# Automatic transfer switch panel, 2,500 A

**Who needs it, and why**
Hospitals, data centres and factories with a standby generator. When the mains fails, their load must move to the generator by itself, and back again later.

**Electrical targets**
- 2,500 A continuous at 400 V, 50 Hz; three phases and neutral, all switched
- Short circuit: 50 kA for 1 s, 105 kA peak
- Impulse withstand 12 kV; tested to IEC 60947-6-1
- Load moved within 4 s of the order
- The two sources can never be joined, whether worked by power or by hand, nor by any single control fault
- No outside control supply; a volt-free contact starts the generator

**Use**
- Can be worked by hand without power, with 300 N at most
- Can be padlocked in the off position
- No live bar within reach when the door is open
- Door opens 100° or more
- One test transfer and return a week for 20 years

**Place**
- Indoor plant rooms, up to 40 °C, IP54
- At most 1,150 wide, 1,000 deep and 2,000 mm high
- At most 400 kg; lifted by crane, bolted down with M12 anchors

**Must connect to**
- Single-core cables from below for mains, generator and load. Each conductor's lugs need a 100 mm wide copper end with four 13.5 mm holes, 50 mm apart across and 40 mm apart along, the first row 20 mm from the end
- At least six M10 earth lugs
- A start cable through an M20 gland

**Volume and maker**
- 100 panels a year
- A switchgear builder with its own sheet-metal, welding, coating, copper, machining, wiring and test shops. Outside suppliers cover casting, forging, moulding, printing, gears, springs, heat treatment, plating, electronics and catalogue parts.

## Design

**What 2,500 A and 105 kA ask for**

I start with the copper. Two bars of 100 x 10 per conductor give 2,000 mm², or 1.25 A/mm² away from the bolt holes, and they suit the lug pattern. With 26 mm of air between bars, the poles stand at a pitch of 126 mm. At 105 kA peak, neighbouring bars push each other with 2·10⁻⁷ x 105,000² / 0.126 = 17.5 kN per metre. The bars therefore need ties of their own, and can't simply hang on the switch.

Four poles for each of two sources make eight. Side by side they take 8 x 126 = 1,008 mm, and the drive another 248. That is 1,256 mm against a limit of 1,150. So I put the generator's bank behind the mains bank, 140 mm back. A copper bridge of 100 x 15 over each pair of poles joins their upper ends to the load, at 1.67 A/mm².

The controls need a rail 875 mm long, which won't fit beside the switch, so they go above it. The cables have the room below.

**Contacts that a fault pulls shut**

Butt contacts are blown apart by a short circuit. I use knives instead. Two silvered copper knives straddle each blade, and since they carry current the same way, they attract each other. Steel yokes round their backs strengthen this. Each pole has four knives on a turning rotor and breaks the circuit at both ends.

The tightest copper is here. The two blades of a terminal have 2 x 18 x 20 = 720 mm², or 3.5 A/mm². The four knives have about 750 mm² across their stud holes, or 3.3 A/mm². Both are short and lead into much heavier copper, but the heat run must prove them.

**One cam for two sources**

Two separate motorised switches with an electrical interlock would be simpler to buy. One welded relay could then join the sources, which the brief forbids. I use one cam disc with one groove, and a crank for each bank runs in it. The mains bank is fully open 2° past the cam's middle position, and the generator bank doesn't start to move until 22° past it. The same holds in reverse, and the hand lever turns the same cam.

If the cam moved the knives directly, their tips, 55 mm out, would travel at 58 mm/s with the motor at 60°/s. A gap of 14 mm would take 0.24 s, twelve cycles of arcing, and longer with a hesitant hand. So the cam charges a spring, and the spring throws the knives. Each bank's shaft turns 100° and its rotor 60°. The 40° of lost motion lets the shaft pass the spring's dead centre before it moves the closed knives.

One spring serves both banks. At 1,510 N its 6 mm wire sees 8 x 1,510 x 40 / (π x 6³) = 712 MPa, or about 870 with the curvature. That is half of the wire's 1,760 MPa, so I specify shot-peened valve spring wire.

The gear motor gives 75 N m at 10 rpm. A supply contactor feeds it from whichever source is live, so it needs no outside supply. The lever works through 1:1 gears. Pushing the lever in, or lifting the padlock latch, opens the motor's control circuit.

**The cabinet round it**

A self-supporting sheet shell would save the uprights, but everything would have to enter through the door. I choose a welded frame of folded 1.5 mm profiles, 1,016 x 825 x 1,608 on 70 mm feet. Rails, bars and wires go in while all sides are open, and the walls are screwed on last against foam.

The floor has a 3 mm aluminium gland plate, because a steel one would form a magnetic ring round each single-core cable. Glass-polyester combs tie the bars together against the 17.5 kN per metre. Clear polycarbonate guards cover the live parts from the gland plate up to the control plate, with an opening for the lever, selector and padlock.

I estimate the losses at 550 W. A filter fan moving 55 m³/h carries about 18 W/K, and 6.8 m² of painted wall at 5 W/m²K another 34. The mean air rise is then near 11 K. The fan blows in low on the right, and the air leaves high on the left.

**How the pieces are made**

- Frame, walls, rails and brackets are laser cut and folded, which needs corner reliefs but no tools of their own. The door is punched, because it has beads.
- Pole shells and rotors are pressed from polyester moulding compound, which stands heat and arcs. One shell shape serves all sixteen places, so 1,600 a year come from one mould. It needs draft and rounded roots.
- The switch's front and motor covers are injection moulded. Handle and knob are laser sintered, which needs no mould.
- Bars are sawn, bent and drilled. Terminals are milled from bar.
- Cam and snap cams are nitrided steel; shafts, cranks and the padlock latch are 42CrMo4. The latch is bent hot, then hardened.
- Gear motor, fan, contactors, fuses, switches, mitre gears and fasteners are bought.

**Order of assembly**

The frame is welded and coated with its floor, then gets feet, gland plate and rails. The switch is built on the bench: mechanism between its plates, then eight poles on tie rods, then bridges and source bars. It is hoisted onto four studs in the cross rails. Earth bar, load bars and control plate follow, then the wiring and the guards. The door is hung and its lock keepers are set to it. Side walls, roof and back wall close the panel.

**Check against the brief**

- *2,500 A at 40 °C:* to be tested. Blades and knives are the places to watch, and a clogged fan filter costs cooling.
- *50 kA, 105 kA peak:* to be tested.
- *12 kV impulse, IEC 60947-6-1:* to be tested. The main circuit's least clearance is 14 mm, which leaves nothing in hand.
- *4 s transfer:* met at rated speed; 180° at 60°/s takes 3 s.
- *Sources never joined:* met in the main circuit by the groove, at every cam angle. The supply contactor also sees both sources, its phases behind 6 A fuses. That a welded contact in it can't join them is to be tested.
- *No outside supply:* to be tested. A buffered 24 V supply must keep the controller alive until the generator runs.
- *Start contact:* met. Its two wires have terminals of their own, X7 and X8, apart from the panel's supplies.
- *300 N by hand:* to be tested. 75 N m at the middle of the grip, 0.39 m out, is 190 N; with gear friction I expect about 220.
- *Padlock at off:* not met yet. At 75 N m the latch's tongue sees a peak shear of about 125 MPa, and mild steel yields at about 136. The 220 N I expect at the lever makes 86 N m, or 143 MPa, so even an ordinary pull could bend a latch of mild steel. I make it of 42CrMo4, hardened to a yield of 900 MPa, or about 520 in shear. But the same pull pushes the latch sideways with 3.8 kN, which its two 5 mm pins pass into an aluminium block. A violent pull could still tear them loose and close the switch on someone at work. Before release the pins and the front block must be worked out and tested for the hardest pull of two hands.
- *Live bars out of reach:* to be tested with a finger probe. Guards, cheeks and control plate close the front.
- *Door:* met, 110°, where a stay stops it.
- *Weekly test for 20 years:* to be tested. Each knife has 0.4 mm of spring travel to follow wear.
- *IP54:* to be tested, and it also depends on the installer's cable entries.
- *Size:* met. 1,041 wide over the side walls' screw heads, about 900 deep from the handle to the back wall's screw heads, 1,741 high over the lifting eyes.
- *400 kg:* met. The design mass is 311 kg, but my tally of every piece and wire comes nearer 360, so the first panel gets weighed. If only two of the four eyes carry 400 kg, each takes 200 of its 340 with the slings upright. From a single hook they slope, which pulls harder on eyes that then bear less, the more so as their collars stand on sleeves only 20 mm wide. So a label on the door, above the controller, calls for a lifting frame that keeps all four slings upright.
- *Cable ends, M20 gland, M12 anchors:* met. The bars end 100 mm wide with four 13.5 mm holes, 50 apart across and 40 along, the first row 20 from the end. The gland's hole is 20.4 mm and the feet's anchor holes are 14. The earth bar has eight free M10 holes, against six asked for.

The other thin margin is the motor. I estimate up to 68 N m at the cam with friction, against 75 rated. Stiff grease or a dry groove would use that up, so the pull on the hand lever is worth recording at every works test; the current of so small a capacitor motor hardly shows its load.

One of the needs above isn't in the model yet: latch pins and a front block that stand the hardest pull of two hands.

design.py (build123d, millimetres) builds the pieces and their assembly, and ends with product, the parts list, where each made piece names the folder of its shop programs. Its other words: bodies: what moves as one, the first standing still; joins: how the copies of a body hold; joints: a tree, each at 0 in the pose drawn; stops: copies that meet at the end of a range; loops: pins that close a linkage; couples: gears, screws, belts and cables; followers: pushed along until they touch; springs: their two ends; order: each copy with the way it comes from, and how far; show: about six seconds of the product at work; along: threaded on before the wire is fixed; pushed: stays until it is moved on; yearly: how many are made in a year; spec: the ratings, loads, sizes and flows of such a product; drives: what moves each axis; tools: tool points with their payload; harnesses: wires and cables with their ends, holds and runs, cut to length. Part 1 of 8:

FILE: design.py
"""Automatic transfer switch panel, 2,500 A, four poles: cabinet, motorised changeover switch, bars and controls."""

from math import acos, atan2, copysign, cos, degrees, pi, radians, sin, sqrt, tan

from build123d import *


# ------------------------------------------------------------------ Sizes

PLAY = 0.2
TIGHT, TIGHT_PLASTIC = 0.02, 0.08  # interference of press fits
RUNNING, LEAD_IN = 0.06, 0.5  # clearance of running fits, and the chamfer at a fit's mouth
EDGE_BREAK = 0.3  # brushed onto the cut edges that a hand meets, where the sheet is too large to tumble
DRAFT, LEAST_DRAFT, SHUT_OFF = 1, 0.5, 3
SLOPE, LEAN, FLARE = (tan(radians(angle)) for angle in (DRAFT, LEAST_DRAFT, SHUT_OFF))
PITCH = {3: 0.5, 4: 0.7, 5: 0.8, 6: 1, 8: 1.25, 10: 1.5, 12: 1.75}
BOLT_HOLE = {3: 3.4, 3.5: 4, 4.2: 4.8, 5: 5.5, 6: 6.6, 8: 9, 10: 11, 12: 13}
TOOTHED_6, WASHER_8, WASHER_10, WASHER_12, CONICAL_12 = (6.4, 11, 0.7), (8.4, 16, 1.6), (10.5, 20, 2), (13, 24, 2.5), (13, 28, 3)  # bore, outside and thickness
HEAVY_5, LARGE_6, CONICAL_10 = (5.3, 15, 2), (6.4, 18, 1.6), (10.5, 23, 2.5)
RING_LUG_T, STUD_FLANGE_T, STUD_L, HEAD_SUNK = 1, 2, 14, 0.1
THROUGH = (-2000, 2000)
LEFT, RIGHT, FRONT, BACK, DOWN, UP = (Vector(v) for v in ((-1, 0, 0), (1, 0, 0), (0, -1, 0), (0, 1, 0), (0, 0, -1), (0, 0, 1)))

# Frame; its front face is y = 0
WIDTH, DEPTH, HEIGHT, FOOT_H = 1016, 825, 1608, 70
HALF, MID_Y, MID_Z, TOP = WIDTH / 2, DEPTH / 2, FOOT_H + HEIGHT / 2, FOOT_H + HEIGHT
SHEET = 1.5
PROFILE, RETURN = 50, 20  # folded section
OPENING = HALF - PROFILE
GRID, GRID_IN = 25, 12.5  # cabinet frame holes at 25
PILOT, CLEAR, SMALL_PILOT, PLASTIC_PILOT = 4.4, 6, 3.3, 2.3  # for tapping screws of 5.5, 4.2 and 2.9
CORNER_T = 4
CORNERS = [(x * (HALF - PROFILE / 2), MID_Y + y * (MID_Y - PROFILE / 2)) for y in (-1, 1) for x in (-1, 1)]

# Feet
FOOT, FOOT_T, FOOT_PLATE_T = 106, 3, 4
FOOT_WINDOW, FOOT_WINDOW_Z, FOOT_RELIEF_D = 72, (8, 47), 7
FOOT_SCREWS = [(-25, 54), (25, 54)]
FOOT_CAP, FOOT_CAP_Z = (84, 56, 3), 33
ANCHOR_AT, FOOT_HOLE = (0, 10), 14

# Floor and gland plate
GLAND_OPENING, GLAND_OPENING_R, GLAND_PLATE, GLAND_T, GLAND_SEAL_T = (710, 520), 10, (750, 560), 3, 2
GLAND_SCREWS = [(x, y) for x in (-365, -120, 120, 365) for y in (-270, -90, 90, 270) if abs(x) == 365 or abs(y) == 270]
GLAND_AT, GLAND_HOLE, GLAND_BOND_AT = (330, -220), 20.4, (-330, 235)
GLAND_TOP = FOOT_H + SHEET + GLAND_SEAL_T + GLAND_T

# Walls and roof
PROUD, WALL_LIP, WALL_INSET = 8, 7, 4
WALL_SCREW_IN, WALL_SCREW_Z = 20, (-692, -356, 356, 692)  # the lowest row mirrors the highest
MEMBER_SCREW_IN, WIDTH_SCREWS, DEPTH_SCREWS = PROFILE / 2, (-175, 175), (0,)  # in the members, so that the seals are squeezed all round
SEAL, SEAL_IN = 10, 36  # soft foam strip, squeezed by a third
SEAL_X, SEAL_Y, SEAL_Z = HALF - SEAL_IN, MID_Y - SEAL_IN, HEIGHT / 2 - SEAL_IN
VENT, VENT_CUT, VENT_PROUD, VENT_DEEP, VENT_Z = 150, 125, 4, 22, 676
VENT_ROOM, GRILLE_BACK, GRILLE_WALL, LOUVRES, MAT_T = 118, -8, 2, 8, 12
FAN_SIZE, FAN_SOCKET, FAN_SOCKET_AT = 120, (16, 16, 8), -48
LABEL, GUARD_LABEL, LABEL_T = 102, 84, 0.3
DOOR_LABEL_Z, BACK_LABEL_Z, SIDE_LABEL_Z, GUARD_LABEL_Z = 783, 1065, 1171, 1100
LIFTING_LABEL, LIFTING_LABEL_Z = (120, 80), 1560
BACK_STUD, SIDE_STUD, ROOF_STUD, DOOR_STUD, FRAME_STUDS = (400, 600), (700, 600), (300, 700), (-60, 1560), ((0, 27), (400, DEPTH - 27))  # earth studs

# Door, with an inner frame of tube
DOOR_W, DOOR_H, DOOR_T, DOOR_LIP, DOOR_Y = 1024, 1604, 2, 21, -24
DOOR_IN = DOOR_Y + DOOR_T
BEAD_X, BEAD, BEAD_R, BEAD_H = 434, (6, 1470), 2, 0.6
TUBE_W, TUBE_H = 30, 15
HINGE_IN, HINGE_Z, DOOR_SWING = 8, (-650, 0, 650), 110  # concealed hinges
HINGE_X, HINGE_Y = DOOR_W / 2 - HINGE_IN, DOOR_Y + HINGE_IN
LEAF_H, LEAF_LEG, LEAF_SCREW_X, LEAF_SCREW_Z, LEAF_THREAD, KNUCKLE_R = 30, (-29, -19), -24, (-8, 8), 10, 5.3
LUG_T, HINGE_PIN_D, HINGE_PLAY, PIN_HEAD_R, PIN_HEAD_T, CLIP_GROOVE, CLIP_T, CLIP_END = 4, 6, 0.1, 4.5, 2.5, 5, 0.7, 2.7
HINGE_PLATE, HINGE_PLATE_X, LEAF_SWING = (43, 100, 4), HALF - PROFILE / 2, DOOR_SWING + 4

# Door stay: a link from the door's lower rail to a slot over the sill
STAY, STAY_AT, STAY_GAP, STAY_PIN_D, STAY_HOLE = (450, 18, 3), (254, 4), 0.5, 6, 6.2
STAY_RAIL_X, STAY_RAIL_Y, STAY_RAIL_W, STAY_PLATE_T, STAY_OVERRUN, STAY_LUG_W = (-220, OPENING), 31, 30, 5, 5, 80

# Handle and lock
HANDLE_X, HANDLE_Z, HANDLE_TURN = -485, 889, 90
HEAD_W, HEAD_H, HEAD_T, ROSE_T = 36, 50, 25, 9
ROSE_SCREWS = [(-9, -20), (9, -20)]
SPINDLE, SPINDLE_BOSS, SPINDLE_IN, SPINDLE_PIN_AT, SPINDLE_HOLE, SPINDLE_WAY = 8, 15, 21, 15, 3.03, 12.5
WAVE_WASHER = (13, 24, 0.5)
GRIP_ROWS = [(-25, 33, 20, 34), (-45, 31.5, 25, 37), (-70, 31.5, 27, 38), (-100, 33.5, 26, 38), (-128, 35, 20, 37), (-148, 33, 12, 34), (-158, 27, 10, 31), (-163, 18, 13, 27)]
GRIP_TENON = (20, 12, 8)
LOCK_Y, LOCK_D, LOCK_STROKE, LOCK_BOLT_HOLE = 15, 13, 5, 5.4
LOCK_FLANGE_D, LOCK_FLANGE_TOP = 14.4, ROSE_T + 2.5  # keeps the barrel from being drawn out
LOCK_CRANK_R, LOCK_CRANK_T, LOCK_CRANK_ENDS, LOCK_PIN_D, LOCK_PIN_L, WAVE_GAP = 12, 8, (11, 8), 8, 14, 0.6
BAR_TRAVEL = 2 * LOCK_CRANK_R * sin(radians(HANDLE_TURN / 2))
LOCK_PIN = (HANDLE_X - BAR_TRAVEL / 2, HANDLE_Z + BAR_TRAVEL / 2)
LOCK_BAR_X, LOCK_BAR_Y, LOCK_BAR, LOCK_PIN_SLOT = -490, -13, (32, 1350, 3), (13, LOCK_PIN_D + PLAY)
KEEPER_X, KEEPER_Z, KEEPER_NECK, KEEPER_HEAD, KEEPER_THREAD = -484.5, (-640, -215, 215, 640), 7, 13, 7.8
KEYHOLE_SLOT, KEYHOLE_EYE, KEYHOLE_RAMP = 8, 14.4, 10.5
KEEPER_HOLE, GUIDE_SLOTS = 9, (6.3, 8, 8, 6.3)  # a keeper is set to the hung door by 2 each way, and only the outer guides steer the bar
GUIDE_X, GUIDE_Z, GUIDE_D, GUIDE_R, GUIDE_FOOT_R, GUIDE_FOOT_T = -490, (-540, -150, 150, 540), 6, 6, 10, 2
KEYS_X, KEYS_Z, TIE_R, TIE_D, TIE_OUT = -415, 898, 6, 1.6, 9.5  # the tie's strap is round
KEY_EYE, KEYS_HUNG = 6, ((-1.3, -3), (1.3, -11))  # each key's place along the tie, and its angle
LEVER, LEVER_STUB, LEVER_SQUARE, LEVER_Z, LEVER_BEND, LEVER_GRIP = 500, 110, 12, 560, 18, (200, 2.5)
LEVER_CLIPS, LEVER_CLIP_T = (-200, 30), 3
POCKET, POCKET_Z, POCKET_TAPE, POCKET_TAPE_Z = (260, 230, 18), 900, (240, 19, 1), (-100, 100)

# Controller; z is out of the door's face
CONTROLLER_Z = 1347
BEZEL, BEZEL_Z, FIELD = (272, 200), (1.5, 12), (249, 175)
CASE, CASE_WALL, CASE_SIDE, CASE_BACK, CUT_OUT, CUT_OUT_R = (244, 174), 3, 1.7, -22, (246, 176), 1
CASE_SCREWS = [(x, y) for x in (-113, 113) for y in (-78, 78)]
CASE_BOSS, CASE_PILOT, BOSS_RIB, BOSS_RIB_AT, BOARD_POST, BOARD_PILOT = 7.5, 2.8, (5, 1.8), 5.5, 5.8, 2.4
CASE_WELL, CASE_WELL_END = 4.5, -3
CASE_VENTS, CASE_VENT, CLAMP_X, CLAMP_W = [(12 * k, 0) for k in range(-7, 8)], (3, 40), (-7, 18), 16
BOARD, BOARD_R, BOARD_T, BOARD_TOP = (216, 156), 3, 1.6, -2
BOARD_SCREWS = [(x, y) for x in (-101, -50, 101) for y in (-71, 71)] + [(50, -71), (-54, -24), (20, -18), (88, 7), (45, 52)]
DISPLAY_AT, DISPLAY, DISPLAY_WINDOW, DISPLAY_PANE = (-23, 28), (98, 66, 9), (88, 55), (94, 61, 1.5)
KEY_D, KEY_PITCH, KEY_SQUARE, ARROWS_AT = 15, 22, 17, (66.5, 29.5)
ROUND_KEYS = [(ARROWS_AT[0] + i * KEY_PITCH, ARROWS_AT[1] + j * KEY_PITCH) for i, j in ((0, 1), (-1, 0), (0, 0), (1, 0), (-1, -1), (0, -1))] + [(99.5, -24), (99.5, -46.5), (-75, -37), (-32.5, -37)]
SQUARE_KEYS = [(4, -36), (36.5, -36)]
LAMPS = [(-97, -24), (-75, -17), (-32.5, -17), (-12, -24), (4, -50), (36.5, -50), (63, -24), (63, -36.5), (63, -49)]
MEMBRANE, GASKET_T, SEAL_RIB, LIGHT_PIPE = (220, 130, 1), 2, (258, 186, 1.6), (3, 10)
SENSING_PLUGS, SENSING_SLOT = [(-75, 71), (-25, 71)], (33, 22)  # mains and generator
CONTROL_PLUG_AT, CONTROL_SLOT, PLUG_PITCH = (0, -70), (85, 22), 5.08
SENSING_WAYS = ("N", "L1", "L2", "L3")
CONTROL_WAYS = ("START", "START_COMMON", None, "RUN_I", "GND", "RUN_II", "GND", "AUTO", "+24V", "AT_I", "AT_0", "AT_II", "GND", None, "GND", "VIN")

# Rails and guard
SWITCH_Z, FIXING_Z = MID_Z + 5 * GRID, 5 * GRID
SUPPORT_Z = -11 * GRID  # generator bars' support, from the switch's middle
RAIL_LEVELS = [SWITCH_Z + SUPPORT_Z, SWITCH_Z - FIXING_Z, SWITCH_Z + FIXING_Z]
CLEAT_Z = MID_Z - 20 * GRID
SIDE_LEVELS = [*RAIL_LEVELS, CLEAT_Z]
SIDE_RAIL, SIDE_RAIL_T, SIDE_RAIL_HOLES = (816, 75, 20), 2, [k * GRID for k in range(-13, 14)]
SIDE_RAIL_SCREWS = [(x * (MID_Y - GRID_IN), y * GRID) for x in (-1, 1) for y in (-1, 1)]
RAIL_X = OPENING - SIDE_RAIL_T
CROSS_RAIL, CROSS_RAIL_T, CROSS_TAB_HOLE, CLINCH_SHANK = (2 * RAIL_X, 50, 40), 2.5, 27.5, 8.7
RAIL_Y, LOAD_RAIL_Y = 435, 565
CLEAT_RAIL, CLEAT_RAIL_T, CLEAT_SLOT, CLEAT_SLOTS = (2 * RAIL_X, 50, 25), 2, (30, 11), range(-8, 12)  # three slots to a pole
MAINS_CLEAT_Y, GENERATOR_CLEAT_Y, LOAD_CLEAT_Y = 250, 325, 575  # the faces that the installer's cleats are bolted to
FIXING_X, FIXING_WASHER = (-331, 395), (11, 34, 3)
FIXING_STUD, FIXING_HEAD, FIXING_HOLE = (10, 30), (16, 2.3), 13  # the switch is pushed onto four studs
MOTOR_LIFT_AT, END_LIFT_AT = (72, 70), (-48, 55)  # nuts for two M12 hoist rings; the line between them passes over the switch's centre of mass
LIFT_NUT = (12, 19, 18)  # DIN 6330: so high that a ring's thread of 20.5 ends inside the plate
GUARD_Y, GUARD_T, GUARD_HALF, GUARD_Z = 132, 4, 447, (520, 1328)
GUARD_OPENING, GUARD_OPENING_AT = (242, 128), (-251, SWITCH_Z - 20)
GUARD_SCREW_X, BRACKET, BRACKET_T, BRACKET_Y, BRACKET_FOOT = 410, (60, 41, 45), 2, 162.5, (31, 145)
GUARD_LEVELS, BRACKET_SPANS = (sum(RAIL_LEVELS[:2]) / 2, RAIL_LEVELS[2]), (5 * GRID, GRID)
LOWER_GUARD_Z, GUARD_HOLE = (82, GUARD_Z[0] - 1), 8
CHEEK_Z, CHEEK_H, CHEEK_SCREWS, CHEEK_PILOTS = CLEAT_Z, 16 * GRID, (-150, 150), (-175, -125, 125, 175)
SIDE_GUARD_Y, SIDE_GUARD_T, SIDE_GUARD_SCREW_Y, SIDE_GUARD_NOTCH = (RETURN, GUARD_Y + 2), 3, 100, (55, 128)

# Control plate with its ducts and devices, and the earth bar
PLATE_Y, PLATE_Z, PLATE_SCREW_Z, PLATE_TAB = 165, (GUARD_Z[1], TOP - 2), (MID_Z + 20 * GRID, MID_Z + 29 * GRID), 20
DUCT_W, DUCT_H, DUCT_WALL, DUCT_SLOT = 40, 60, 2, 6
DUCT_L, DUCT_X, DUCT_Z, DUCT_SCREW_X = 850, -25, (1353, 1595), (-375, -25, 325)
RISER_L, RISER_Y, RISER_Z = 1000, 212.5, 800
DIN_L, DIN_X, DIN_Z, DIN_SCREW_X = 875, -12.5, 1474, (-400, -150, 125, 375)
DIN_W, DIN_H, DIN_T, DIN_TROUGH = 35, 7.5, 1, 27  # DIN rail 35 x 7.5
MODULE, TERMINAL_W, SLOT_PITCH = 17.5, 6.2, 12.5
MODULAR, FUSE_HOLDER, LARGE_FUSE, THERMOSTAT, TERMINAL, END_STOP = (90, 44, 64), (80, 44, 64), (96, 44, 68), (60, 30, 40), (48, 30, 40), (44, 20, 28)  # height, shoulder and nose
ENTRY_D, ENTRY_DEEP, ENTRY_PITCH = 7, 8, 16  # a clamp's wire entry, and how far its second one lies in front of the first
LUG_END = (26, 0, 3.2)
FUSE_X, NEUTRALS = [242 + k * (MODULE + 0.3) for k in range(10)], (0, 4, 8)
THERMOSTAT_X, SUPPLY_X, CONTACTOR_X, CHANGEOVER_X, MONITOR_X = -357, -292, (-226, -190), -144, -108
ARRESTER_X, ARRESTER_FUSE_X, ARRESTER_FUSE_W = (18, 118), (-57, 193), 4.5 * MODULE
FIRST_STOP_X, *TERMINAL_X, MOTOR_EARTH_X, SUPPLY_EARTH_X = [-443 + k * (TERMINAL_W + 0.1) for k in range(11)]
EARTH_TERMINAL_X = [MOTOR_EARTH_X, SUPPLY_EARTH_X, *[sum(ARRESTER_X) / 2 + k * (TERMINAL_W + 0.1) for k in (-1, 0, 1)]]
END_STOP_X = [FIRST_STOP_X, FUSE_X[-1] + 12]
BOND_X, BOND_W, BOND_T, BOND_END = 430, 30, 6, 17  # 180 mm2 bear an earth fault of 30 kA for 1 s
EARTH_BAR, EARTH_Z, BOND_Z = (1010, 50, 10), MID_Z - 16.5 * GRID, 420
EARTH_LUG_X, EARTH_BOLT_Z = [GLAND_BOND_AT[0] + 60 * k for k in range(9)] + [BOND_X], (EARTH_Z - GRID / 2, EARTH_Z + GRID / 2)
EARTH_LEAD_X = (280, -400, 360, 320)  # back, left and right wall, control rail

# The tied bundle under the switch
BUNDLE, BUNDLE_Y, BUNDLE_Z, BUNDLE_TIE_X = 15, 146, RISER_Z + 4 * SLOT_PITCH, (295, 385)
LACING_ROD, LACING_ROD_X, LACING_ROD_JAW, LACING_ROD_ARM = 6, (-140, 392), 5, (16, 7)  # it lies behind the bundle, between two sprung arms of each barrier
LACING_ROD_Y = BUNDLE_Y + (BUNDLE + LACING_ROD) / 2

# Switch: four poles in each of two banks; bank I (mains) in front, bank II (generator) behind
SWITCH_FRONT, SWITCH_Y, BANK = 145, 285, 70
POLE, POLES_LEFT = 126, -137
POLE_X = [POLES_LEFT + POLE * (k + 0.5) for k in range(4)]
POLES_RIGHT = POLES_LEFT + 4 * POLE
BANK_Y = (SWITCH_Y - BANK, SWITCH_Y + BANK)
SHELL_Y, SHELL_Z, SHELL_WALL, SHELL_TOP = 65, 92, 4, 6
SHELL_ROOT, SHELL_BLEND = 2.5, 3  # inside radii at the floor, and between walls and bosses
PEG_Y, PEG_Z, PEG_D, PEG_L, PEG_BOSS = 58, 56, 5, 4, (10.6, 12)
TIE_Y, TIE_Z, TIE_L, TIE_BOSS, TIE_HOLE = 54, 81, 525, 18, 9.6
TIES = [(b + y, z) for b in (-BANK, BANK) for y in (-TIE_Y, TIE_Y) for z in (-TIE_Z, TIE_Z)]
VENT_SLOTS, VENT_SLOT = (32, 43), (3, 46)
WINDOW, PANE, PANE_Y = (78, 70), (84, 80, 2), 61
PANE_FRAME, PANE_GROOVE = (6.2, PANE[1] + 8), (PANE[2] + 0.9, PANE[1] + 1)
COVER_Z, COVER_SKIRT, COVER_WALL, COVER_BAND, CATCH_Y, CATCH, CATCH_WINDOW = 95, 17, 3, (104, 0.5), 58, (24, 4, 0.8), 9
BARRIER, BARRIER_Z, BARRIER_EYE = (124, 2), (72, 250), 8.2
BARRIER_JAW = [(5, BARRIER_Z[0] - 1), (3.5, TIE_Z - 5), (3.5, TIE_Z)]  # half width and height

# Contacts
THROW, OPEN_ANGLE, LOST_MOTION = 60, 30, 40
ROTOR_R, ROTOR_WALL, ROTOR_CHEEK, JOURNAL_R, ROTOR_HALF, HUB_X = 30, 8, 5, 27, 62.6, 57
CLAW_R, CLAW_ANGLE, CLAW_DEEP, CLAW_BLENDS, CLAW_PLAY = (13.5, 24), 110, 5.2, (3, 2), 0.12
KNIFE_L, KNIFE_W, KNIFE_BACK, KNIFE_T, KNIFE_LEAD, KNIFE_HOLE, KNIFE_SPACER_D, KNIFE_FLOAT = 110, 34, 31, 8, (6, 1.6), 8.3, 14, 0.3
BLADE_X, BLADE_T, BLADE_Z, BLADE_ROOT, BLADE_BEVEL, BLADE_EDGE = 33, 18, (42, 64), 5.5, 5, 0.8
BITE = 0.4  # how far a blade lifts each knife off the spacer: the follow-up for wear
KNIFE_SPACER_L = BLADE_T - 2 * BITE
YOKE_L, YOKE_T, YOKE_BEND, YOKE_GAP = 66, 2.5, 1.5, 4
YOKE_HALF, YOKE_BACK = (KNIFE_W + PLAY) / 2 + YOKE_T, KNIFE_SPACER_L / 2 + KNIFE_T + YOKE_T
CONTACT_SPRING_D, CONTACT_WIRE, CONTACT_SPRING_FREE, CONTACT_SPRING_L = 12.5, 1.8, 13.6, 10.8  # 160 N on the blades
KNIFE_STUD, KNIFE_STUD_HEAD, KNIFE_CLIP = 8, (12, 1.5), (7, 14, 0.9)
KNIFE_PIN, KNIFE_PIN_L, KNIFE_PIN_HOLE, YOKE_NOTCH = 8, 20, 8.1, 8.8
ROTOR_ROOM, ROTOR_FLAT = BLADE_X + YOKE_BACK + KNIFE_STUD_HEAD[1] + BITE + KNIFE_FLOAT, YOKE_HALF + PLAY + ROTOR_WALL
BUFFER_D, BUFFER_L, BUFFER_ROD, BUFFER_ROD_L, BUFFER_BOSS, BUFFER_SEAT = 16, 104, 8, 117, 13, 53
BUFFERS = [((KNIFE_W + BUFFER_D) / 2 / sin(radians(OPEN_ANGLE)), 0), *[(YOKE_HALF + BUFFER_D / 2, y) for y in (-27, 27)]]  # open, bank I shut, bank II shut
CHUTE_ANGLE, CHUTE_FAN, CHUTE_R, CHUTE_NOTCH, CHUTE_VEE, CHUTE_HALF, CHUTE_T = 27, (-9, -3, 3, 9), (46, 72), 59, (10, 6), 56, 1.5
CHUTE_TAB_R, CHUTE_TAB, CHUTE_STAKE, CHUTE_MARGIN = 60, 12, (14, 1.2), (3.5, 1)  # a staked head's width and height; a cheek's margin beside and beyond the plates
CHUTE_RIM, CHUTE_LEAD = 3.2, (1.5, 3)  # the rim of a pack's seat, and its lead-in

# Terminals and bars; bar end 100: holes of 13.5, 20 and 60 from the end, 50 across
BAR_W, BAR_T, BAR_HOLE, BAR_ROWS, BAR_ACROSS = 100, 10, 13.5, (20, 60), (-25, 25)
PAD_T, PAD_END, PAD_NECK, PAD_NECK_Z = 20, 176, 88, (84.9, 91.5)
PAD_GUIDE, PAD_GUIDE_Z, PAD_GROOVE, PAD_GROOVE_Z = (PAD_T + 12, 26), 75, (PAD_T + 0.5, 24), 73
PAD_ROWS = [PAD_END - r for r in BAR_ROWS]
PAD_MIDDLE = sum(PAD_ROWS) / 2
BAR_START = PAD_END - sum(BAR_ROWS)
BRIDGE_T, BRIDGE_TOP, BEND_R, BRIDGE_ROWS = 15, 200, 15, (269, 301)
BRIDGE_Y = (BANK_Y[0] + PAD_T / 2, BANK_Y[1] - PAD_T / 2)
MAINS_END, GENERATOR_END, MAINS_SENSE, GENERATOR_SENSE = 260, 380, 106, 200
POST_H, POST_R, INSERT_FLATS, INSERT_L, INSERT_WAIST, INSERT_THREAD = 50, 20, 16, 22, (9, 13), 15.5
INSERT_CORE, INSERT_ROUND = 14, 3.5  # its buried end leaves no notch in the moulding
POST_GROOVES, POST_PITCH, POST_GROOVE = 3, 13, [(1, 6), (5, 9), (5, 15), (1, 18)]  # depth and height
LOAD_START, LOAD_SENSE, LOAD_DROP_Y, LOAD_END = BRIDGE_ROWS[1] - BAR_ROWS[0], 395, LOAD_RAIL_Y + POST_H, 20
BRACE_X, BRACE_W, BRACE_T, BRACE_POCKET = (POLES_LEFT - 13, POLES_RIGHT + 13), 40, 20, BAR_W + 2 * PLAY
MAINS_BRACE_W, MAINS_BRACE_EYE, MAINS_BRACE_LIFT = 80, 26, 11
BRIDGE_NUT, BRIDGE_NUT_SHANK, BRIDGE_NUT_FLANGE = (20, 10), (16, 3), (28, 4)  # the flange puts 77 MPa on the copper at 70 N m

# Mechanism, from the poles leftward
PLATE_T, PLATE_HALF_Y, PLATE_HALF_Z, END_PLATE_T = 6, 134, 88.5, 4
MOTOR_PLATE_HALF_Z, MOTOR_FOOT, END_FOOT, FOOT_EAR = 87.5, 115, 45, 20
HAND_X, HAND_D, HAND_SEAT_D, HAND_LEAD, SOCKET_DEEP = -177, 22, 19, 3, 18
HAND_BEARING_D, HAND_COLLAR_D, HAND_COLLAR_L, GEAR_JOURNAL_D = 38, 44, 14, 30
FEELER_D, FEELER_HEAD, FEELER_STROKE, FEELER_TAIL, FEELER_CLIP = 4, 8, 3, 2.5, (3.2, 7, 0.6)
FEELER_SPRING_D, FEELER_WIRE, FEELER_SPRING_FREE, FEELER_SPRING_L = 6, 0.5, 18, 14
KNOB_D, KNOB_Y, KNOB_FLATS, KNOB_SCREW_AT = 56, (127, 144.5), 19, 9.5
KNOB_INSERT, KNOB_INSERT_AT, KNOB_RECESS, POINTER, POINTER_T = (7, 9.5), 17.5, (27, 2), [(-5, 15), (5, 15), (0, 25.5)], 1.2
MITRE_M, MITRE_TEETH, MITRE_FACE, MITRE_BACK, MITRE_NOSE, MITRE_HUB = 2.5, 20, 10, 48, 21.4, 36
SPUR_M, SPUR_TEETH, SPUR_T, SPUR_BACKLASH, SPUR_ROOT = 2, 35, 12, 0.1, 0.5
SHAFT, SQUARE_R, SHAFT_THREAD = 14, 0.6, 13
BUSH_D, BUSH_L, FLANGE_D, FLANGE_T, SPACER_D, END_PLAY = 24, 6.5, 38, 3.6, 25, 0.4
IDLER_SEAT, IDLER_KEY, IDLER_KEY_R = 34, (4, 4, 10), 16.5  # parallel key DIN 6885
A_FACE = POLES_LEFT - PLATE_T
B_FACE = HAND_X - MITRE_BACK - FLANGE_T - 2 * PLAY
C_FACE = -270
SNAP_T, CRANK_T, DOG_T, STOP_T, SHAFT_SPACER_T, HUB_R, BOSS_R = 11, 15, 5, 8, 7, 14, 9
STOP_X = A_FACE - PLAY - FLANGE_T - STOP_T
SNAP_X = STOP_X - SHAFT_SPACER_T - SNAP_T / 2
SLEEVE_X = (B_FACE + PLAY + FLANGE_T, SNAP_X - SNAP_T / 2)
SLEEVE_SQUARE, SLEEVE_BORE = 40, 21
CRANK_X = B_FACE + PLAY - BUSH_L
DOG_X = A_FACE - PLAY + BUSH_L
# A bank's shaft turns 100 degrees and its rotor 60. The spring, charged with 31 J, goes over centre at 67:
# 8 degrees before the knives touch, and on the way back 7 before the dog strikes the rotor
SNAP_THROW, DEAD_CENTRE = THROW + LOST_MOTION, 67
CAM_R, CAM_T, GROOVE_DEEP, GROOVE_ROOT, GROOVE_BLEND, CAM_TURN, CAM_OVERRUN = 87.5, 14.5, 11, 0.5, 3, 90, 4
CAM_CLOSES, CAM_OPENS = [(22, 0), (36, 29), (74, 65), (87, SNAP_THROW)], [(73, SNAP_THROW), (24, 66), (9, 35), (-2, 0)]  # angles of the cam and of the bank's shaft
CRANK_R, CRANK_LEAD, CRANK_PIN, CRANK_PIN_L = 20, 5, 8, 26
CRANK_ROLLER = (8.05, 14, 11.5)
STOP_R, STOP_PIN, STOP_PIN_L = 30, 10, 16
SNAP_PEAK, SNAP_NOSE, SNAP_FLANK, SNAP_HOLLOW, SNAP_HEEL, SNAP_HEEL_OFF = 37, 4, 25, 12, 19, 7
FLANK_ENDS, FLANK_END_R = (32, SNAP_THROW), 36  # the roller has spent most of the spring's stroke when the knives have parted, and when they are home
ROLLER_REST, ROLLER_R, ROLLER_W, ROLLER_PIN, ROLLER_PIN_L = 33, 9.5, 12, 6, 22
ROCKER_AT, ROCKER_KNEE, ROCKER_RADII, ROCKER_TONGUE = Vector(38, 65), Vector(8, -31), (13, 12, 8), (10, 25)  # from the bank's shaft
ROCKER_T, ROCKER_GAP, ROCKER_BORE, ROCKER_COLLAR, PIVOT_D, PIVOT_BODY, PIVOT_IN = 5, ROLLER_W + PLAY, 16, 20, 12, 16, 5
SNAP_SPRING_D, SNAP_WIRE, SNAP_SPRING_FREE, SNAP_SPRING_L, SNAP_SPRING_Z = 46, 6, 148, 108, -58  # 920 to 1,510 N, shot-peened
LOBE_R, LOBE_NOSE, LOBE_LIFT, LOBE_BLEND, LOBE_T, LOBE_GAP, LIMIT_R, LIMIT_ANGLES = 37, 5, 1.5, 3.5, 10, 0.5, 42, (90, 180, 270)
LIMIT_PLATE_X, LIMIT_PLATE_HALF, LIMIT_PLATE_T = (-60, 42), 60, 3
CAM_THRUST = (C_FACE + END_PLAY, B_FACE - PLATE_T - END_PLAY)  # the cam runs between the flanges of its two journals
CAM_X = CAM_THRUST[0] + FLANGE_T + CAM_T
CAM_SPACER_T = CAM_THRUST[1] - FLANGE_T - CAM_X
LIMIT, LIMIT_HOLES = (16, 28, 10), [(3, -11), (13, 11)]
SOCKET_SWITCH_AT, SOCKET_HINGE, SOCKET_SPACER = (-12, 35), (-3.5, 10), (3.2, 6, 30)
SOCKET_BLADE, SOCKET_BLADE_T, SOCKET_BLADE_W = [(0, 0), (0, -33), (-2.5, -40), (-2.5, -48)], 0.6, 6  # cranked past the mitre gear's teeth
LATCH_SWITCH_HOLES, LATCH_PLUNGER_L = [(-5, 8), (5, 24)], 16
PILLARS, PILLAR_D, PILLAR_BORE, SPIGOT_D, SPIGOT_L = [(y, z) for y in (-103, 103) for z in (-66, 66)], 16, 9, 11.5, 2.8
LONG_PILLAR, SHORT_PILLAR = A_FACE - B_FACE, B_FACE - PLATE_T - C_FACE
BLOCK_T, BLOCK_SCREW_Z, BLOCK_THREAD, BLOCK_DOWEL_Z, DOWEL_D, DOWEL_L, DOWEL_DEEP = 16, (-60, 60), 12, (-72, 72), 5, 12, 8
DOWEL_HOLE, BLOCK_SCREW_HOLE, BLOCK_SCREW_SINK = 5.03, BOLT_HOLE[5], 11.4
MOTOR_SCREWS, GEARBOX_Y, GEARBOX_HALF, GEARBOX_T = [(y, z) for y in (-32, 32) for z in (-32, 32)], (-42, 125), 42, 36
MOTOR_D, MOTOR_L, MOTOR_AT, OUTPUT_D = 76, 64, 85, 30
LIMIT_PLATE_FACE = C_FACE - PLATE_T - GEARBOX_T - LIMIT_PLATE_T
CAM_SHAFT_END = LIMIT_PLATE_FACE - LOBE_GAP - LOBE_T
HOOD_LEFT, MOTOR_LEFT, MOTOR_WALL, MOTOR_PANEL, MOTOR_PANEL_X = -217, -385, 2.5, (146, 112, 0.5), -292
HOOD_GAP, HOOD_GAP_END = 10, -150
COVER_SCREWS, EDGE_SCREW_Z, COVER_THREAD = [(x, y) for x in (-30, 30) for y in (-81, 81)], (-78, 78), 9
COVER_BOSS, COVER_SINK, COVER_RIBS, COVER_RIB_T, NAME_FIELD, NAME_FIELD_AT = 10.5, 6.5, (-55, 30, 65), 1.8, (70, 11, 0.5), (0, 50)
MOTOR_COVER_SCREWS, LAND_W = [(B_FACE - PLATE_T / 2, y) for y in (167, 262)], 16
HOOD_SCREWS = [(B_FACE - PLATE_T / 2, z) for z in EDGE_SCREW_Z]
LATCH_T, LATCH_HALF, LATCH_Z, LATCH_LIP, LATCH_LIFT = 2.5, 35, (-48, -20), 12, 9
LATCH_TONGUE, LATCH_ARMS, LATCH_PINS, LATCH_PIN_DEEP = 16, 22, [(-27.5, -26), (27.5, -26)], 10
LATCH_TAB_X, LATCH_TAB_TOP, LATCH_TAB_L, LATCH_WINDOW, LATCH_WINDOW_R = (-LATCH_HALF, -24.5), 14, 25, (7, 26.5), 3.4
LOCK_DISC_R, NOTCH_FLOOR, NOTCH_R, NOTCH_PLAY = 24, 12, 5.5, 2  # the latch goes in within 5 degrees of 0
FIN_AT, FIN, PADLOCK_AT, PADLOCK_D = (-20, -42), (3, 22), (-44, 5.5), 6.5
SELECTOR_AT, SELECTOR_TURN, SELECTOR_DEEP = (-12, -36), 90, 42
TICK, KNOB_TICK_R, SELECTOR_TICK_R = (6, 1.6, 0.4), 33, 20
MOTOR_PLUG_X, MOTOR_PLUG_Y, MOTOR_PLUG, MOTOR_PLUG_WAYS = -252.5, (180, 198), (28, 12, 15.5), 5
HEADER, HEADER_Z, HEADER_FEET, HEADER_FOOT_D, PLUG_NOSE, PLUG_BARB = (29, 12, 10.5), 88, [(-7, 0), (7, 0)], 3.5, (26, 8, 8), 0.4  # the plugs' headers stay on the switch when its cover comes off
SHELF_L, SHELF_Y, SHELF_LEG_Y, SHELF_LEG_Z, SHELF_SCREWS = 33, (-113, -77), -93, 46, [(-85, 52), (-85, 64)]
AUX_AT, AUX, AUX_HOOD = (-190, 182), (32, 22, 26), (36, 52, 30)
AUX_INSIDE, AUX_MOUTH, AUX_NOSE = 8, 12, (14, 10, 9)
WIRE_WAYS, WIRE_WAY_D = [(-110, -42), (-110, 42), (-63, 74)], 12  # interlocks, position switches, motor
SELECTOR_LACE_AT, LIMIT_LACE_Z, TAB, TAB_PITCH = (-110, -10), (-34, 34), (4.8, 0.5, 7), 9  # tie points, and the switches' quick-connect tabs
PLATE_FRONT = SWITCH_Y - PLATE_HALF_Y

# Ways and tie points of the wiring
LACE_SLOT, LACE_SPAN, WIDE_LACE_SPAN, LACE_IN, LACE_HOLE = (6, 3), 9, 17, 6, 6.5  # a cable tie passes two slots or holes, or one beside an edge
TAP_LIFT, RAIL_LACE_X, RAIL_LACE_IN = 2.5 * SLOT_PITCH, [x + 40 for x in POLE_X], 22  # the generator's and the load's taps run just above their cross rails
RISER_WINDOWS = [(BUNDLE_Z, -1, 2), (RAIL_LEVELS[0] + TAP_LIFT, 1, 1), (RAIL_LEVELS[2] + TAP_LIFT, 1, 1)]  # height, front or back, and fingers broken out
PASS_X, PASS, PASS_R, EDGING, EDGING_LIP, EDGING_GRIP = 427, (42, 52), 8, 1.5, 4, 0.06  # the notch in the control plate, and the strip on the edges that wires cross
DROP_X, DROP_TAB, DROP_TIE_Z = (-262.5, -237.5), (50, 75), PLATE_Z[0] - 50  # where the position cable and the motor cable leave the plate
LOOM, LOOM_CLAMP, LOOM_CLAMP_WALL, LOOM_CLAMP_EYE = 18, (15, 1.6), 2.5, 25  # P-clip DIN 3016: width and thickness of its ears, and their hole's place
LOOM_X, LOOM_Y, LOOM_Z, LOOM_BRACKET, LOOM_BRACKET_SCREW_Y = (360, 386), 45, 1352, (132, 38, 24), (60, 75)  # the sensing loom, then the control loom
LOOM_LACE_Y, LOOM_LACE_Z = (68, 42), (1545, 1505)
DOOR_LOOM_X, DOOR_LOOM_Z, LOOM_BAR, LOOM_BAR_FOOT, LOOM_BAR_Z, LOOM_BAR_X = (280, 254), 1160, (170, 12, 13), 15, (1325, 1480, 1235), 100


def polar(r, angle):
    return Vector(r * cos(radians(angle)), r * sin(radians(angle)))


def apex(a, from_a, b, from_b, side):
    """The point at these distances from a and b, left (1) or right (-1) of the way from a to b."""
    base = b - a
    return a + (base.normalized() * from_a).rotate(Axis.Z, side * degrees(acos((from_a ** 2 + base.length ** 2 - from_b ** 2) / (2 * from_a * base.length))))


ROCKER_ROLLER, ROCKER_SEAT = Vector(ROLLER_REST, 0) - ROCKER_AT, Vector(BANK - SNAP_SPRING_L / 2, SNAP_SPRING_Z) - ROCKER_AT
ROCKER_SWING = ROCKER_ROLLER.get_angle(apex(Vector(), ROCKER_ROLLER.length, -ROCKER_AT, SNAP_PEAK + ROLLER_R, 1))

# ------------------------------------------------------------------ Features

CUT = Mode.SUBTRACT


def about(half, middle=0):
    return middle - half, middle + half


def inset(size, by):
    return [v - 2 * by for v in size[:2]]


def block(x, y, z, mode=Mode.ADD):
    """A box between the given limits."""
    with Locations((min(x), min(y), min(z))):
        Box(abs(x[1] - x[0]), abs(y[1] - y[0]), abs(z[1] - z[0]), align=Align.MIN, mode=mode)


def pad(sketch, span, plane=Plane.XY, mode=Mode.ADD, taper=0):
    """Extrudes a sketch, laid on the plane, from the first height above it to the second."""
    body = extrude(sketch, abs(span[1] - span[0]), dir=UP, taper=taper, mode=Mode.PRIVATE)
    add(plane.offset(span[0]) * (body if span[1] > span[0] else body.mirror()), mode=mode)


def circles(points, d):
    with BuildSketch() as s, Locations(*points):
        Circle(d / 2)
    return s.sketch


def rectangles(points, size, radius=0):
    with BuildSketch() as s, Locations(*points):
        RectangleRounded(*size[:2], radius) if radius else Rectangle(*size[:2])
    return s.sketch


def outline(points):
    clockwise = sum(Vector(a).cross(Vector(b)).Z for a, b in zip(points, points[1:] + points[:1])) < 0
    with BuildSketch() as s:
        Polygon(*points[::-1 if clockwise else 1], align=None)
    return s.sketch


def holes(points, d, plane=Plane.XY, span=THROUGH):
    pad(circles(points, d), span, plane, CUT)


def lace_slots(points, plane, span, upright=True, apart=LACE_SPAN):
    """Two slots for a cable tie at each point, for a bundle that runs along the plane's y, or its x."""
    places = [Pos(*at) * Rot(0, 0, 90 * upright) * Pos(0, off) for at in points for off in about(apart / 2)]
    pad(rectangles(places, LACE_SLOT, 1), span, plane, CUT)


def tapped(points, d, deep, plane=Plane.XY, mouth=0):
    """Blind tapped holes from the height mouth, toward the sign of deep; the tap drill goes two pitches further."""
    holes(points, d, plane, (mouth, mouth + deep))
    holes(points, d - PITCH[d], plane, (mouth, mouth + deep + copysign(2 * PITCH[d], deep)))


def root_fillet(height, radius, plane=Plane.XY):
    """Rounds the inside corners where walls, ribs and bosses rise from the face that lies at that height."""
    part_faces, roots = faces(), []
    for floor in part_faces.filter_by(plane).filter_by(lambda f: abs(plane.to_local_coords(f.center()).Z - height) < 0.01):
        walls = [f for f in part_faces if (f.center() - floor.center()).dot(floor.normal_at()) > radius]
        roots += set(floor.edges()) & {edge for wall in walls for edge in wall.edges()}
    fillet(roots, radius)


def upright_corners():
    """The sharp inside corners that run along z."""
    normals, body = {}, solid()
    for face in body.faces():
        for edge in face.edges().filter_by(lambda e: abs((e % 0.5).Z) > 0.9):
            normals.setdefault(edge, []).append(face.normal_at(edge @ 0.5))
    steps = {edge: pair[0] - pair[-1] for edge, pair in normals.items()}
    return [edge for edge, step in steps.items() if step.length > 0.5 and body.is_inside(edge @ 0.5 + step * 0.05)]


def turned(points, mode=Mode.ADD):
    """Revolves an outline of (radius, z) about z."""
    revolve(Plane.XZ * outline(points), Axis.Z, mode=mode)


def folded(points, thick, radius=None):
    """The section of bent sheet or bar: its outer skin runs through the points, turning left."""
    radius = radius or thick
    skin = [Vector(p) for p in points]
    normals = [(b - a).normalized().rotate(Axis.Z, 90) for a, b in zip(skin, skin[1:])]
    inner = [p + (m + n) * (thick / (1 + m.dot(n))) for p, m, n in zip(skin, normals[:1] + normals, normals + normals[-1:])]
    with BuildSketch() as s:
        Polygon(*skin, *inner[::-1], align=None)
        for corners, r in ((skin, radius + thick), (inner, radius)):
            fillet([s.vertices().sort_by_distance(p)[0] for p in corners[1:-1]], r)
    return s.sketch


def channel(width, lip, thick):
    return folded([(-width / 2, lip), (-width / 2, 0), (width / 2, 0), (width / 2, lip)], thick)

def strip(sketch, thick, length, plane=Plane.XY, dressed=False):
    """A length of folded sheet; dressed, its cut edges are broken."""
    with BuildPart(mode=Mode.PRIVATE) as p:
        pad(sketch, about(length / 2), plane)
        if dressed:
            cuts = p.faces().filter_by(lambda f: any(abs(e.length - thick) < 0.01 for e in f.edges()))
            chamfer(cuts.edges().filter_by(lambda e: abs(e.length - thick) > 0.01), EDGE_BREAK)
    add(p.part)


def tray(length, width, lip, thick, dressed=False):
    """Sheet on z = 0 with four edges folded up, and a relief at each corner."""
    strip(channel(length, lip, thick), thick, width - 4 * thick, Plane.XZ, dressed)
    strip(channel(width, lip, thick), thick, length - 4 * thick, Plane.YZ, dressed)


ORIGIN = [(0, 0)]

# ------------------------------------------------------------------ Standard parts


def make_tapping_screw(d, length):
    with BuildPart() as p:
        turned([(0, -length), (0.1 * d, -length), (d / 2, 0.8 * d - length), (d / 2, 0), (0.95 * d, 0), (0.95 * d, 0.48 * d), (0.63 * d, 0.83 * d), (0, 0.83 * d)])
        for size in ((d, d / 5), (d / 5, d)):
            pad(rectangles(ORIGIN, size), (0.4 * d, d), mode=CUT)
    return p.part


def make_pan_screw(d, length):
    """ISO 7045."""
    head, high = {3: (5.6, 2.4), 4: (8, 3.1), 5: (9.5, 3.7), 6: (12, 4.6)}[d]
    with BuildPart() as p:
        turned([(0, -length), (d / 2, -length), (d / 2, 0), (head / 2, 0), (head / 2, 0.45 * high), (0.3 * head, high), (0, high)])
        for size in ((d, d / 5), (d / 5, d)):
            pad(rectangles(ORIGIN, size), (high / 2, high), mode=CUT)
    return p.part


def hexagon(flats):
    with BuildSketch() as s:
        RegularPolygon(flats / 2, 6, major_radius=False)
    return s.sketch


def make_cap_screw(d, length):
    """ISO 4762."""
    head, key = {3: (5.5, 2.5), 5: (8.5, 4), 6: (10, 5), 8: (13, 6), 12: (18, 10)}[d]
    with BuildPart() as p:
        turned([(0, -length), (d / 2, -length), (d / 2, 0), (head / 2, 0), (head / 2, d), (0, d)])
        pad(hexagon(key), (0.45 * d, d), mode=CUT)
    return p.part


def make_sunk_screw(d, length):
    """ISO 10642."""
    with BuildPart() as p:
        turned([(0, -length), (d / 2, -length), (d / 2, -0.62 * d), (1.12 * d, 0), (0, 0)])
        pad(hexagon(0.6 * d), (-0.4 * d, 0), mode=CUT)
    return p.part


FLATS = {6: 10, 8: 13, 10: 16, 12: 18}


def make_bolt(d, length, washer=None):
    """ISO 4017; with a captive washer, ISO 10644."""
    with BuildPart() as p:
        pad(hexagon(FLATS[d]), (0, {6: 4, 8: 5.3, 10: 6.4, 12: 7.5}[d]))
        pad(circles(ORIGIN, d), (-length, 0))
        if washer:
            pad(circles(ORIGIN, washer[1]), (-washer[2], 0))
    return p.part


def make_nut(d, flats=None, high=None):
    """ISO 4032, unless its sizes are given."""
    with BuildPart() as p:
        pad(hexagon(flats or FLATS[d]), (0, high or {6: 5.2, 8: 6.8, 10: 8.4, 12: 10.8}[d]))
        holes(ORIGIN, d)
    return p.part


def make_clinch_nut(d, body, shank, flange=None):
    """Its shank lies in the sheet or bar."""
    with BuildPart() as p:
        for across, high in filter(None, (body, flange)):
            pad(circles(ORIGIN, across), (0, high))
        pad(circles(ORIGIN, shank[0]), (-shank[1], 0))
        holes(ORIGIN, d)
    return p.part


def make_fixing_stud():
    """Its head lies behind the rail."""
    with BuildPart() as p:
        pad(circles(ORIGIN, FIXING_HEAD[0]), (-FIXING_HEAD[1], 0))
        pad(circles(ORIGIN, FIXING_STUD[0]), (0, FIXING_STUD[1]))
        chamfer(p.edges().sort_by(Axis.Z)[-1], 2 * LEAD_IN)
    return p.part


def make_ring(bore, outside, high):
    """A washer, spacer or coil spring."""
    with BuildPart() as p:
        turned([(bore / 2, 0), (outside / 2, 0), (outside / 2, high), (bore / 2, high)])
    return p.part


def make_dowel(d, length):
    """ISO 2338, or a threaded rod."""
    with BuildPart() as p:
        pad(circles(ORIGIN, d), (0, length))
        chamfer(p.edges().filter_by(GeomType.CIRCLE), d / 10)
    return p.part


def make_set_screw(d, length):
    """ISO 4026."""
    with BuildPart() as p:
        turned([(0, -length), (0.35 * d, -length), (d / 2, 0.15 * d - length), (d / 2, 0), (0, 0)])
        pad(hexagon(d / 2), (-0.6 * d, 0), mode=CUT)
    return p.part


def make_parallel_key():
    """DIN 6885 B."""
    with BuildPart() as p:
        Box(*IDLER_KEY)
    return p.part


def make_tie_rod():
    with BuildPart() as p:
        pad(circles(ORIGIN, 8), (-TIE_L, 0))
    return p.part


def make_e_clip(groove=CLIP_GROOVE, outside=11, thick=CLIP_T):
    """DIN 6799."""
    with BuildPart() as p:
        turned([(groove / 2, 0), (outside / 2, 0), (outside / 2, thick), (groove / 2, thick)])
        block((0, outside), about(0.41 * groove), (0, thick), CUT)
    return p.part


def make_eye_bolt():
    """DIN 580 M12."""
    with BuildPart() as p:
        turned([(0, -27), (6, -27), (6, 0), (15, 0), (15, 3), (11, 9), (0, 9)])
        with Locations(Location((0, 0, 28), (90, 0, 0))):
            Torus(21.5, 5.5, rotation=(0, 0, 90))
    return p.part


def make_weld_stud():
    with BuildPart() as p:
        turned([(0, 0), (9, 0), (9, STUD_FLANGE_T), (3, STUD_FLANGE_T), (3, STUD_L), (0, STUD_L)])
    return p.part


def make_ring_lug(bore):
    """An insulated crimp lug; the wire leaves along +x."""
    with BuildPart() as p:
        pad(circles(ORIGIN, bore + 5.5), (0, RING_LUG_T))
        block((0, 12), about(2.5), (0, RING_LUG_T))
        pad(circles([LUG_END[1:]], 6), (10, LUG_END[0]), Plane.YZ)
        holes(ORIGIN, bore)
    return p.part


def make_gland():
    """Cable gland M20 x 1.5, plugged until the generator's start cable is laid."""
    with BuildPart() as p:
        pad(hexagon(24), (0, 6))
        turned([(0, -10), (10, -10), (10, 8), (12, 8), (12, 20), (8, 26), (0, 26)])
        holes(ORIGIN, 9, span=(-10, 14))
    return p.part


def make_grommet():
    r = WIRE_WAY_D / 2
    with BuildPart() as p:
        turned([(r - 2, -1.5), (r + 1.5, -1.5), (r + 1.5, 0), (r, 0), (r, PLATE_T), (r + 0.5, PLATE_T), (r - 0.5, PLATE_T + 2), (r - 2, PLATE_T + 2)])
    return p.part


# ------------------------------------------------------------------ Frame and feet


def frame_profile(length, dressed=False):
    """The frame's section, its outer corner on z, with a row of holes in each return."""
    strip(folded([(RETURN, PROFILE), (0, PROFILE), (0, 0), (PROFILE, 0), (PROFILE, RETURN)], SHEET), SHEET, length, dressed=dressed)
    count = int(length / 2 / GRID) - 1
    row = [(GRID_IN, k * GRID) for k in range(-count, count + 1)]
    holes(row, PILOT, Plane.YZ, about(SHEET, PROFILE - 1))
    holes(row, PILOT, Plane.XZ, about(SHEET, 1 - PROFILE))


WALL_PILOTS = [(WALL_SCREW_IN, z) for z in WALL_SCREW_Z]
EARTH_BOLT_HOLES = [(GRID_IN, z - MID_Z) for z in EARTH_BOLT_Z]
SKIN = about(SHEET + 0.5)


def make_lock_upright(dressed=True):
    with BuildPart() as p:
        frame_profile(HEIGHT, dressed)
        holes(WALL_PILOTS, PILOT, Plane.YZ, SKIN)
        holes([(HALF + KEEPER_X, z) for z in KEEPER_Z], KEEPER_HOLE, Plane.XZ, SKIN)
    return p.part


def make_hinge_upright(dressed=True):
    with BuildPart() as p:
        frame_profile(HEIGHT, dressed)
        holes(WALL_PILOTS, PILOT, Plane.XZ, SKIN)
        holes([(HALF - HINGE_X - LEAF_SCREW_X, z + dz) for z in HINGE_Z for dz in LEAF_SCREW_Z], BOLT_HOLE[5], Plane.YZ, SKIN)
    return p.part


def make_rear_upright(dressed=True):
    with BuildPart() as p:
        frame_profile(HEIGHT, dressed)
        holes(WALL_PILOTS, PILOT, Plane.XZ, SKIN)
        holes(WALL_PILOTS, PILOT, Plane.YZ, SKIN)
        holes(EARTH_BOLT_HOLES, BOLT_HOLE[8], Plane.XZ, about(SHEET, 1 - PROFILE))
        holes(EARTH_BOLT_HOLES, BOLT_HOLE[8], Plane.YZ, about(SHEET, PROFILE - 1))
    return p.part


def member(across, screws=(), skins=()):
    """Lies between two uprights, with pilots in each skin that a wall or the roof is screwed to."""
    with BuildPart() as p:
        frame_profile(across - 2 * PROFILE)
        for skin in skins:
            holes([(MEMBER_SCREW_IN, at) for at in screws], PILOT, skin, SKIN)
    return p.part


def make_sill():
    return member(WIDTH)


def make_width_member():
    return member(WIDTH, WIDTH_SCREWS, [Plane.XZ])


def make_top_width_member():
    return member(WIDTH, WIDTH_SCREWS, [Plane.XZ, Plane.YZ])


def make_depth_member():
    return member(DEPTH, DEPTH_SCREWS, [Plane.XZ])


def make_top_depth_member():
    return member(DEPTH, DEPTH_SCREWS, [Plane.XZ, Plane.YZ])


def make_corner_plate():
    """Fills the upright's end and reaches both members; it is seal welded all round, and its bolt is set in thread sealant."""
    with BuildPart() as p:
        pad(rectangles(ORIGIN, (PROFILE - 2 * SHEET,) * 2, SHEET), (0, CORNER_T))
        block(*[(RETURN - PROFILE / 2, PROFILE / 2)] * 2, (0, CORNER_T))
        holes(ORIGIN, BOLT_HOLE[12])
    return p.part


def make_floor(dressed=True):
    with BuildPart() as p:
        tray(WIDTH - 2 * PROFILE, DEPTH - 2 * PROFILE, RETURN, SHEET, dressed)
        pad(rectangles(ORIGIN, GLAND_OPENING, GLAND_OPENING_R), SKIN, mode=CUT)
        if dressed:
            chamfer([edge for face in p.faces() for opening in face.inner_wires() for edge in opening.edges()], EDGE_BREAK)
        holes(GLAND_SCREWS, PILOT)
    return p.part


def make_gland_seal():
    with BuildPart() as p:
        pad(rectangles(ORIGIN, GLAND_PLATE, 6), (0, GLAND_SEAL_T))
        pad(rectangles(ORIGIN, GLAND_OPENING, GLAND_OPENING_R), THROUGH, mode=CUT)
        holes(GLAND_SCREWS, CLEAR)
    return p.part


def make_gland_plate():
    """Aluminium, so that no steel rings a single core; the installer drills it for the power cables."""
    with BuildPart() as p:
        pad(rectangles(ORIGIN, GLAND_PLATE, 6), (0, GLAND_T))
        holes(GLAND_SCREWS, CLEAR)
        holes([GLAND_AT], GLAND_HOLE)  # gland hole M20
        holes([GLAND_BOND_AT], BOLT_HOLE[10])
    return p.part


def make_foot_wall():
    half = FOOT / 2
    with BuildPart() as p:
        pad(folded([(-half, half), (-half, -half), (half, -half), (half, half)], FOOT_T), (0, FOOT_H))
        block(about(FOOT_WINDOW / 2), (-FOOT, 0), FOOT_WINDOW_Z, CUT)
        holes([(x, FOOT_WINDOW_Z[0]) for x in about(FOOT_WINDOW / 2 - 2)], FOOT_RELIEF_D, Plane.XZ)
        holes(FOOT_SCREWS, BOLT_HOLE[3], Plane.XZ)
    return p.part


def make_foot_plate():
    """Top and sole of a foot: a frame bolt at either front corner, an M12 anchor in the middle."""
    bolt = FOOT / 2 - PROFILE / 2
    with BuildPart() as p:
        pad(rectangles([(0, FOOT_T / 2)], (FOOT - 2 * FOOT_T, FOOT - FOOT_T), FOOT_T + 0.5), (0, FOOT_PLATE_T))
        holes([(PROUD - bolt, -bolt), (bolt - PROUD, -bolt), ANCHOR_AT], FOOT_HOLE)
    return p.part


def make_foot_cap():
    with BuildPart() as p:
        pad(rectangles([(0, FOOT_CAP_Z)], FOOT_CAP, 2), (0, FOOT_CAP[2]))
        holes(FOOT_SCREWS, PLASTIC_PILOT)
    return p.part


# ------------------------------------------------------------------ Walls and roof; z = 0 is the outer face


def wall_screws(width, in_members):
    return [(x, z) for x in about(width / 2 - WALL_SCREW_IN) for z in WALL_SCREW_Z] + [(x, z) for x in in_members for z in about(HEIGHT / 2 - MEMBER_SCREW_IN)]


BACK_SCREWS, SIDE_SCREWS = wall_screws(WIDTH, WIDTH_SCREWS), wall_screws(DEPTH, DEPTH_SCREWS)
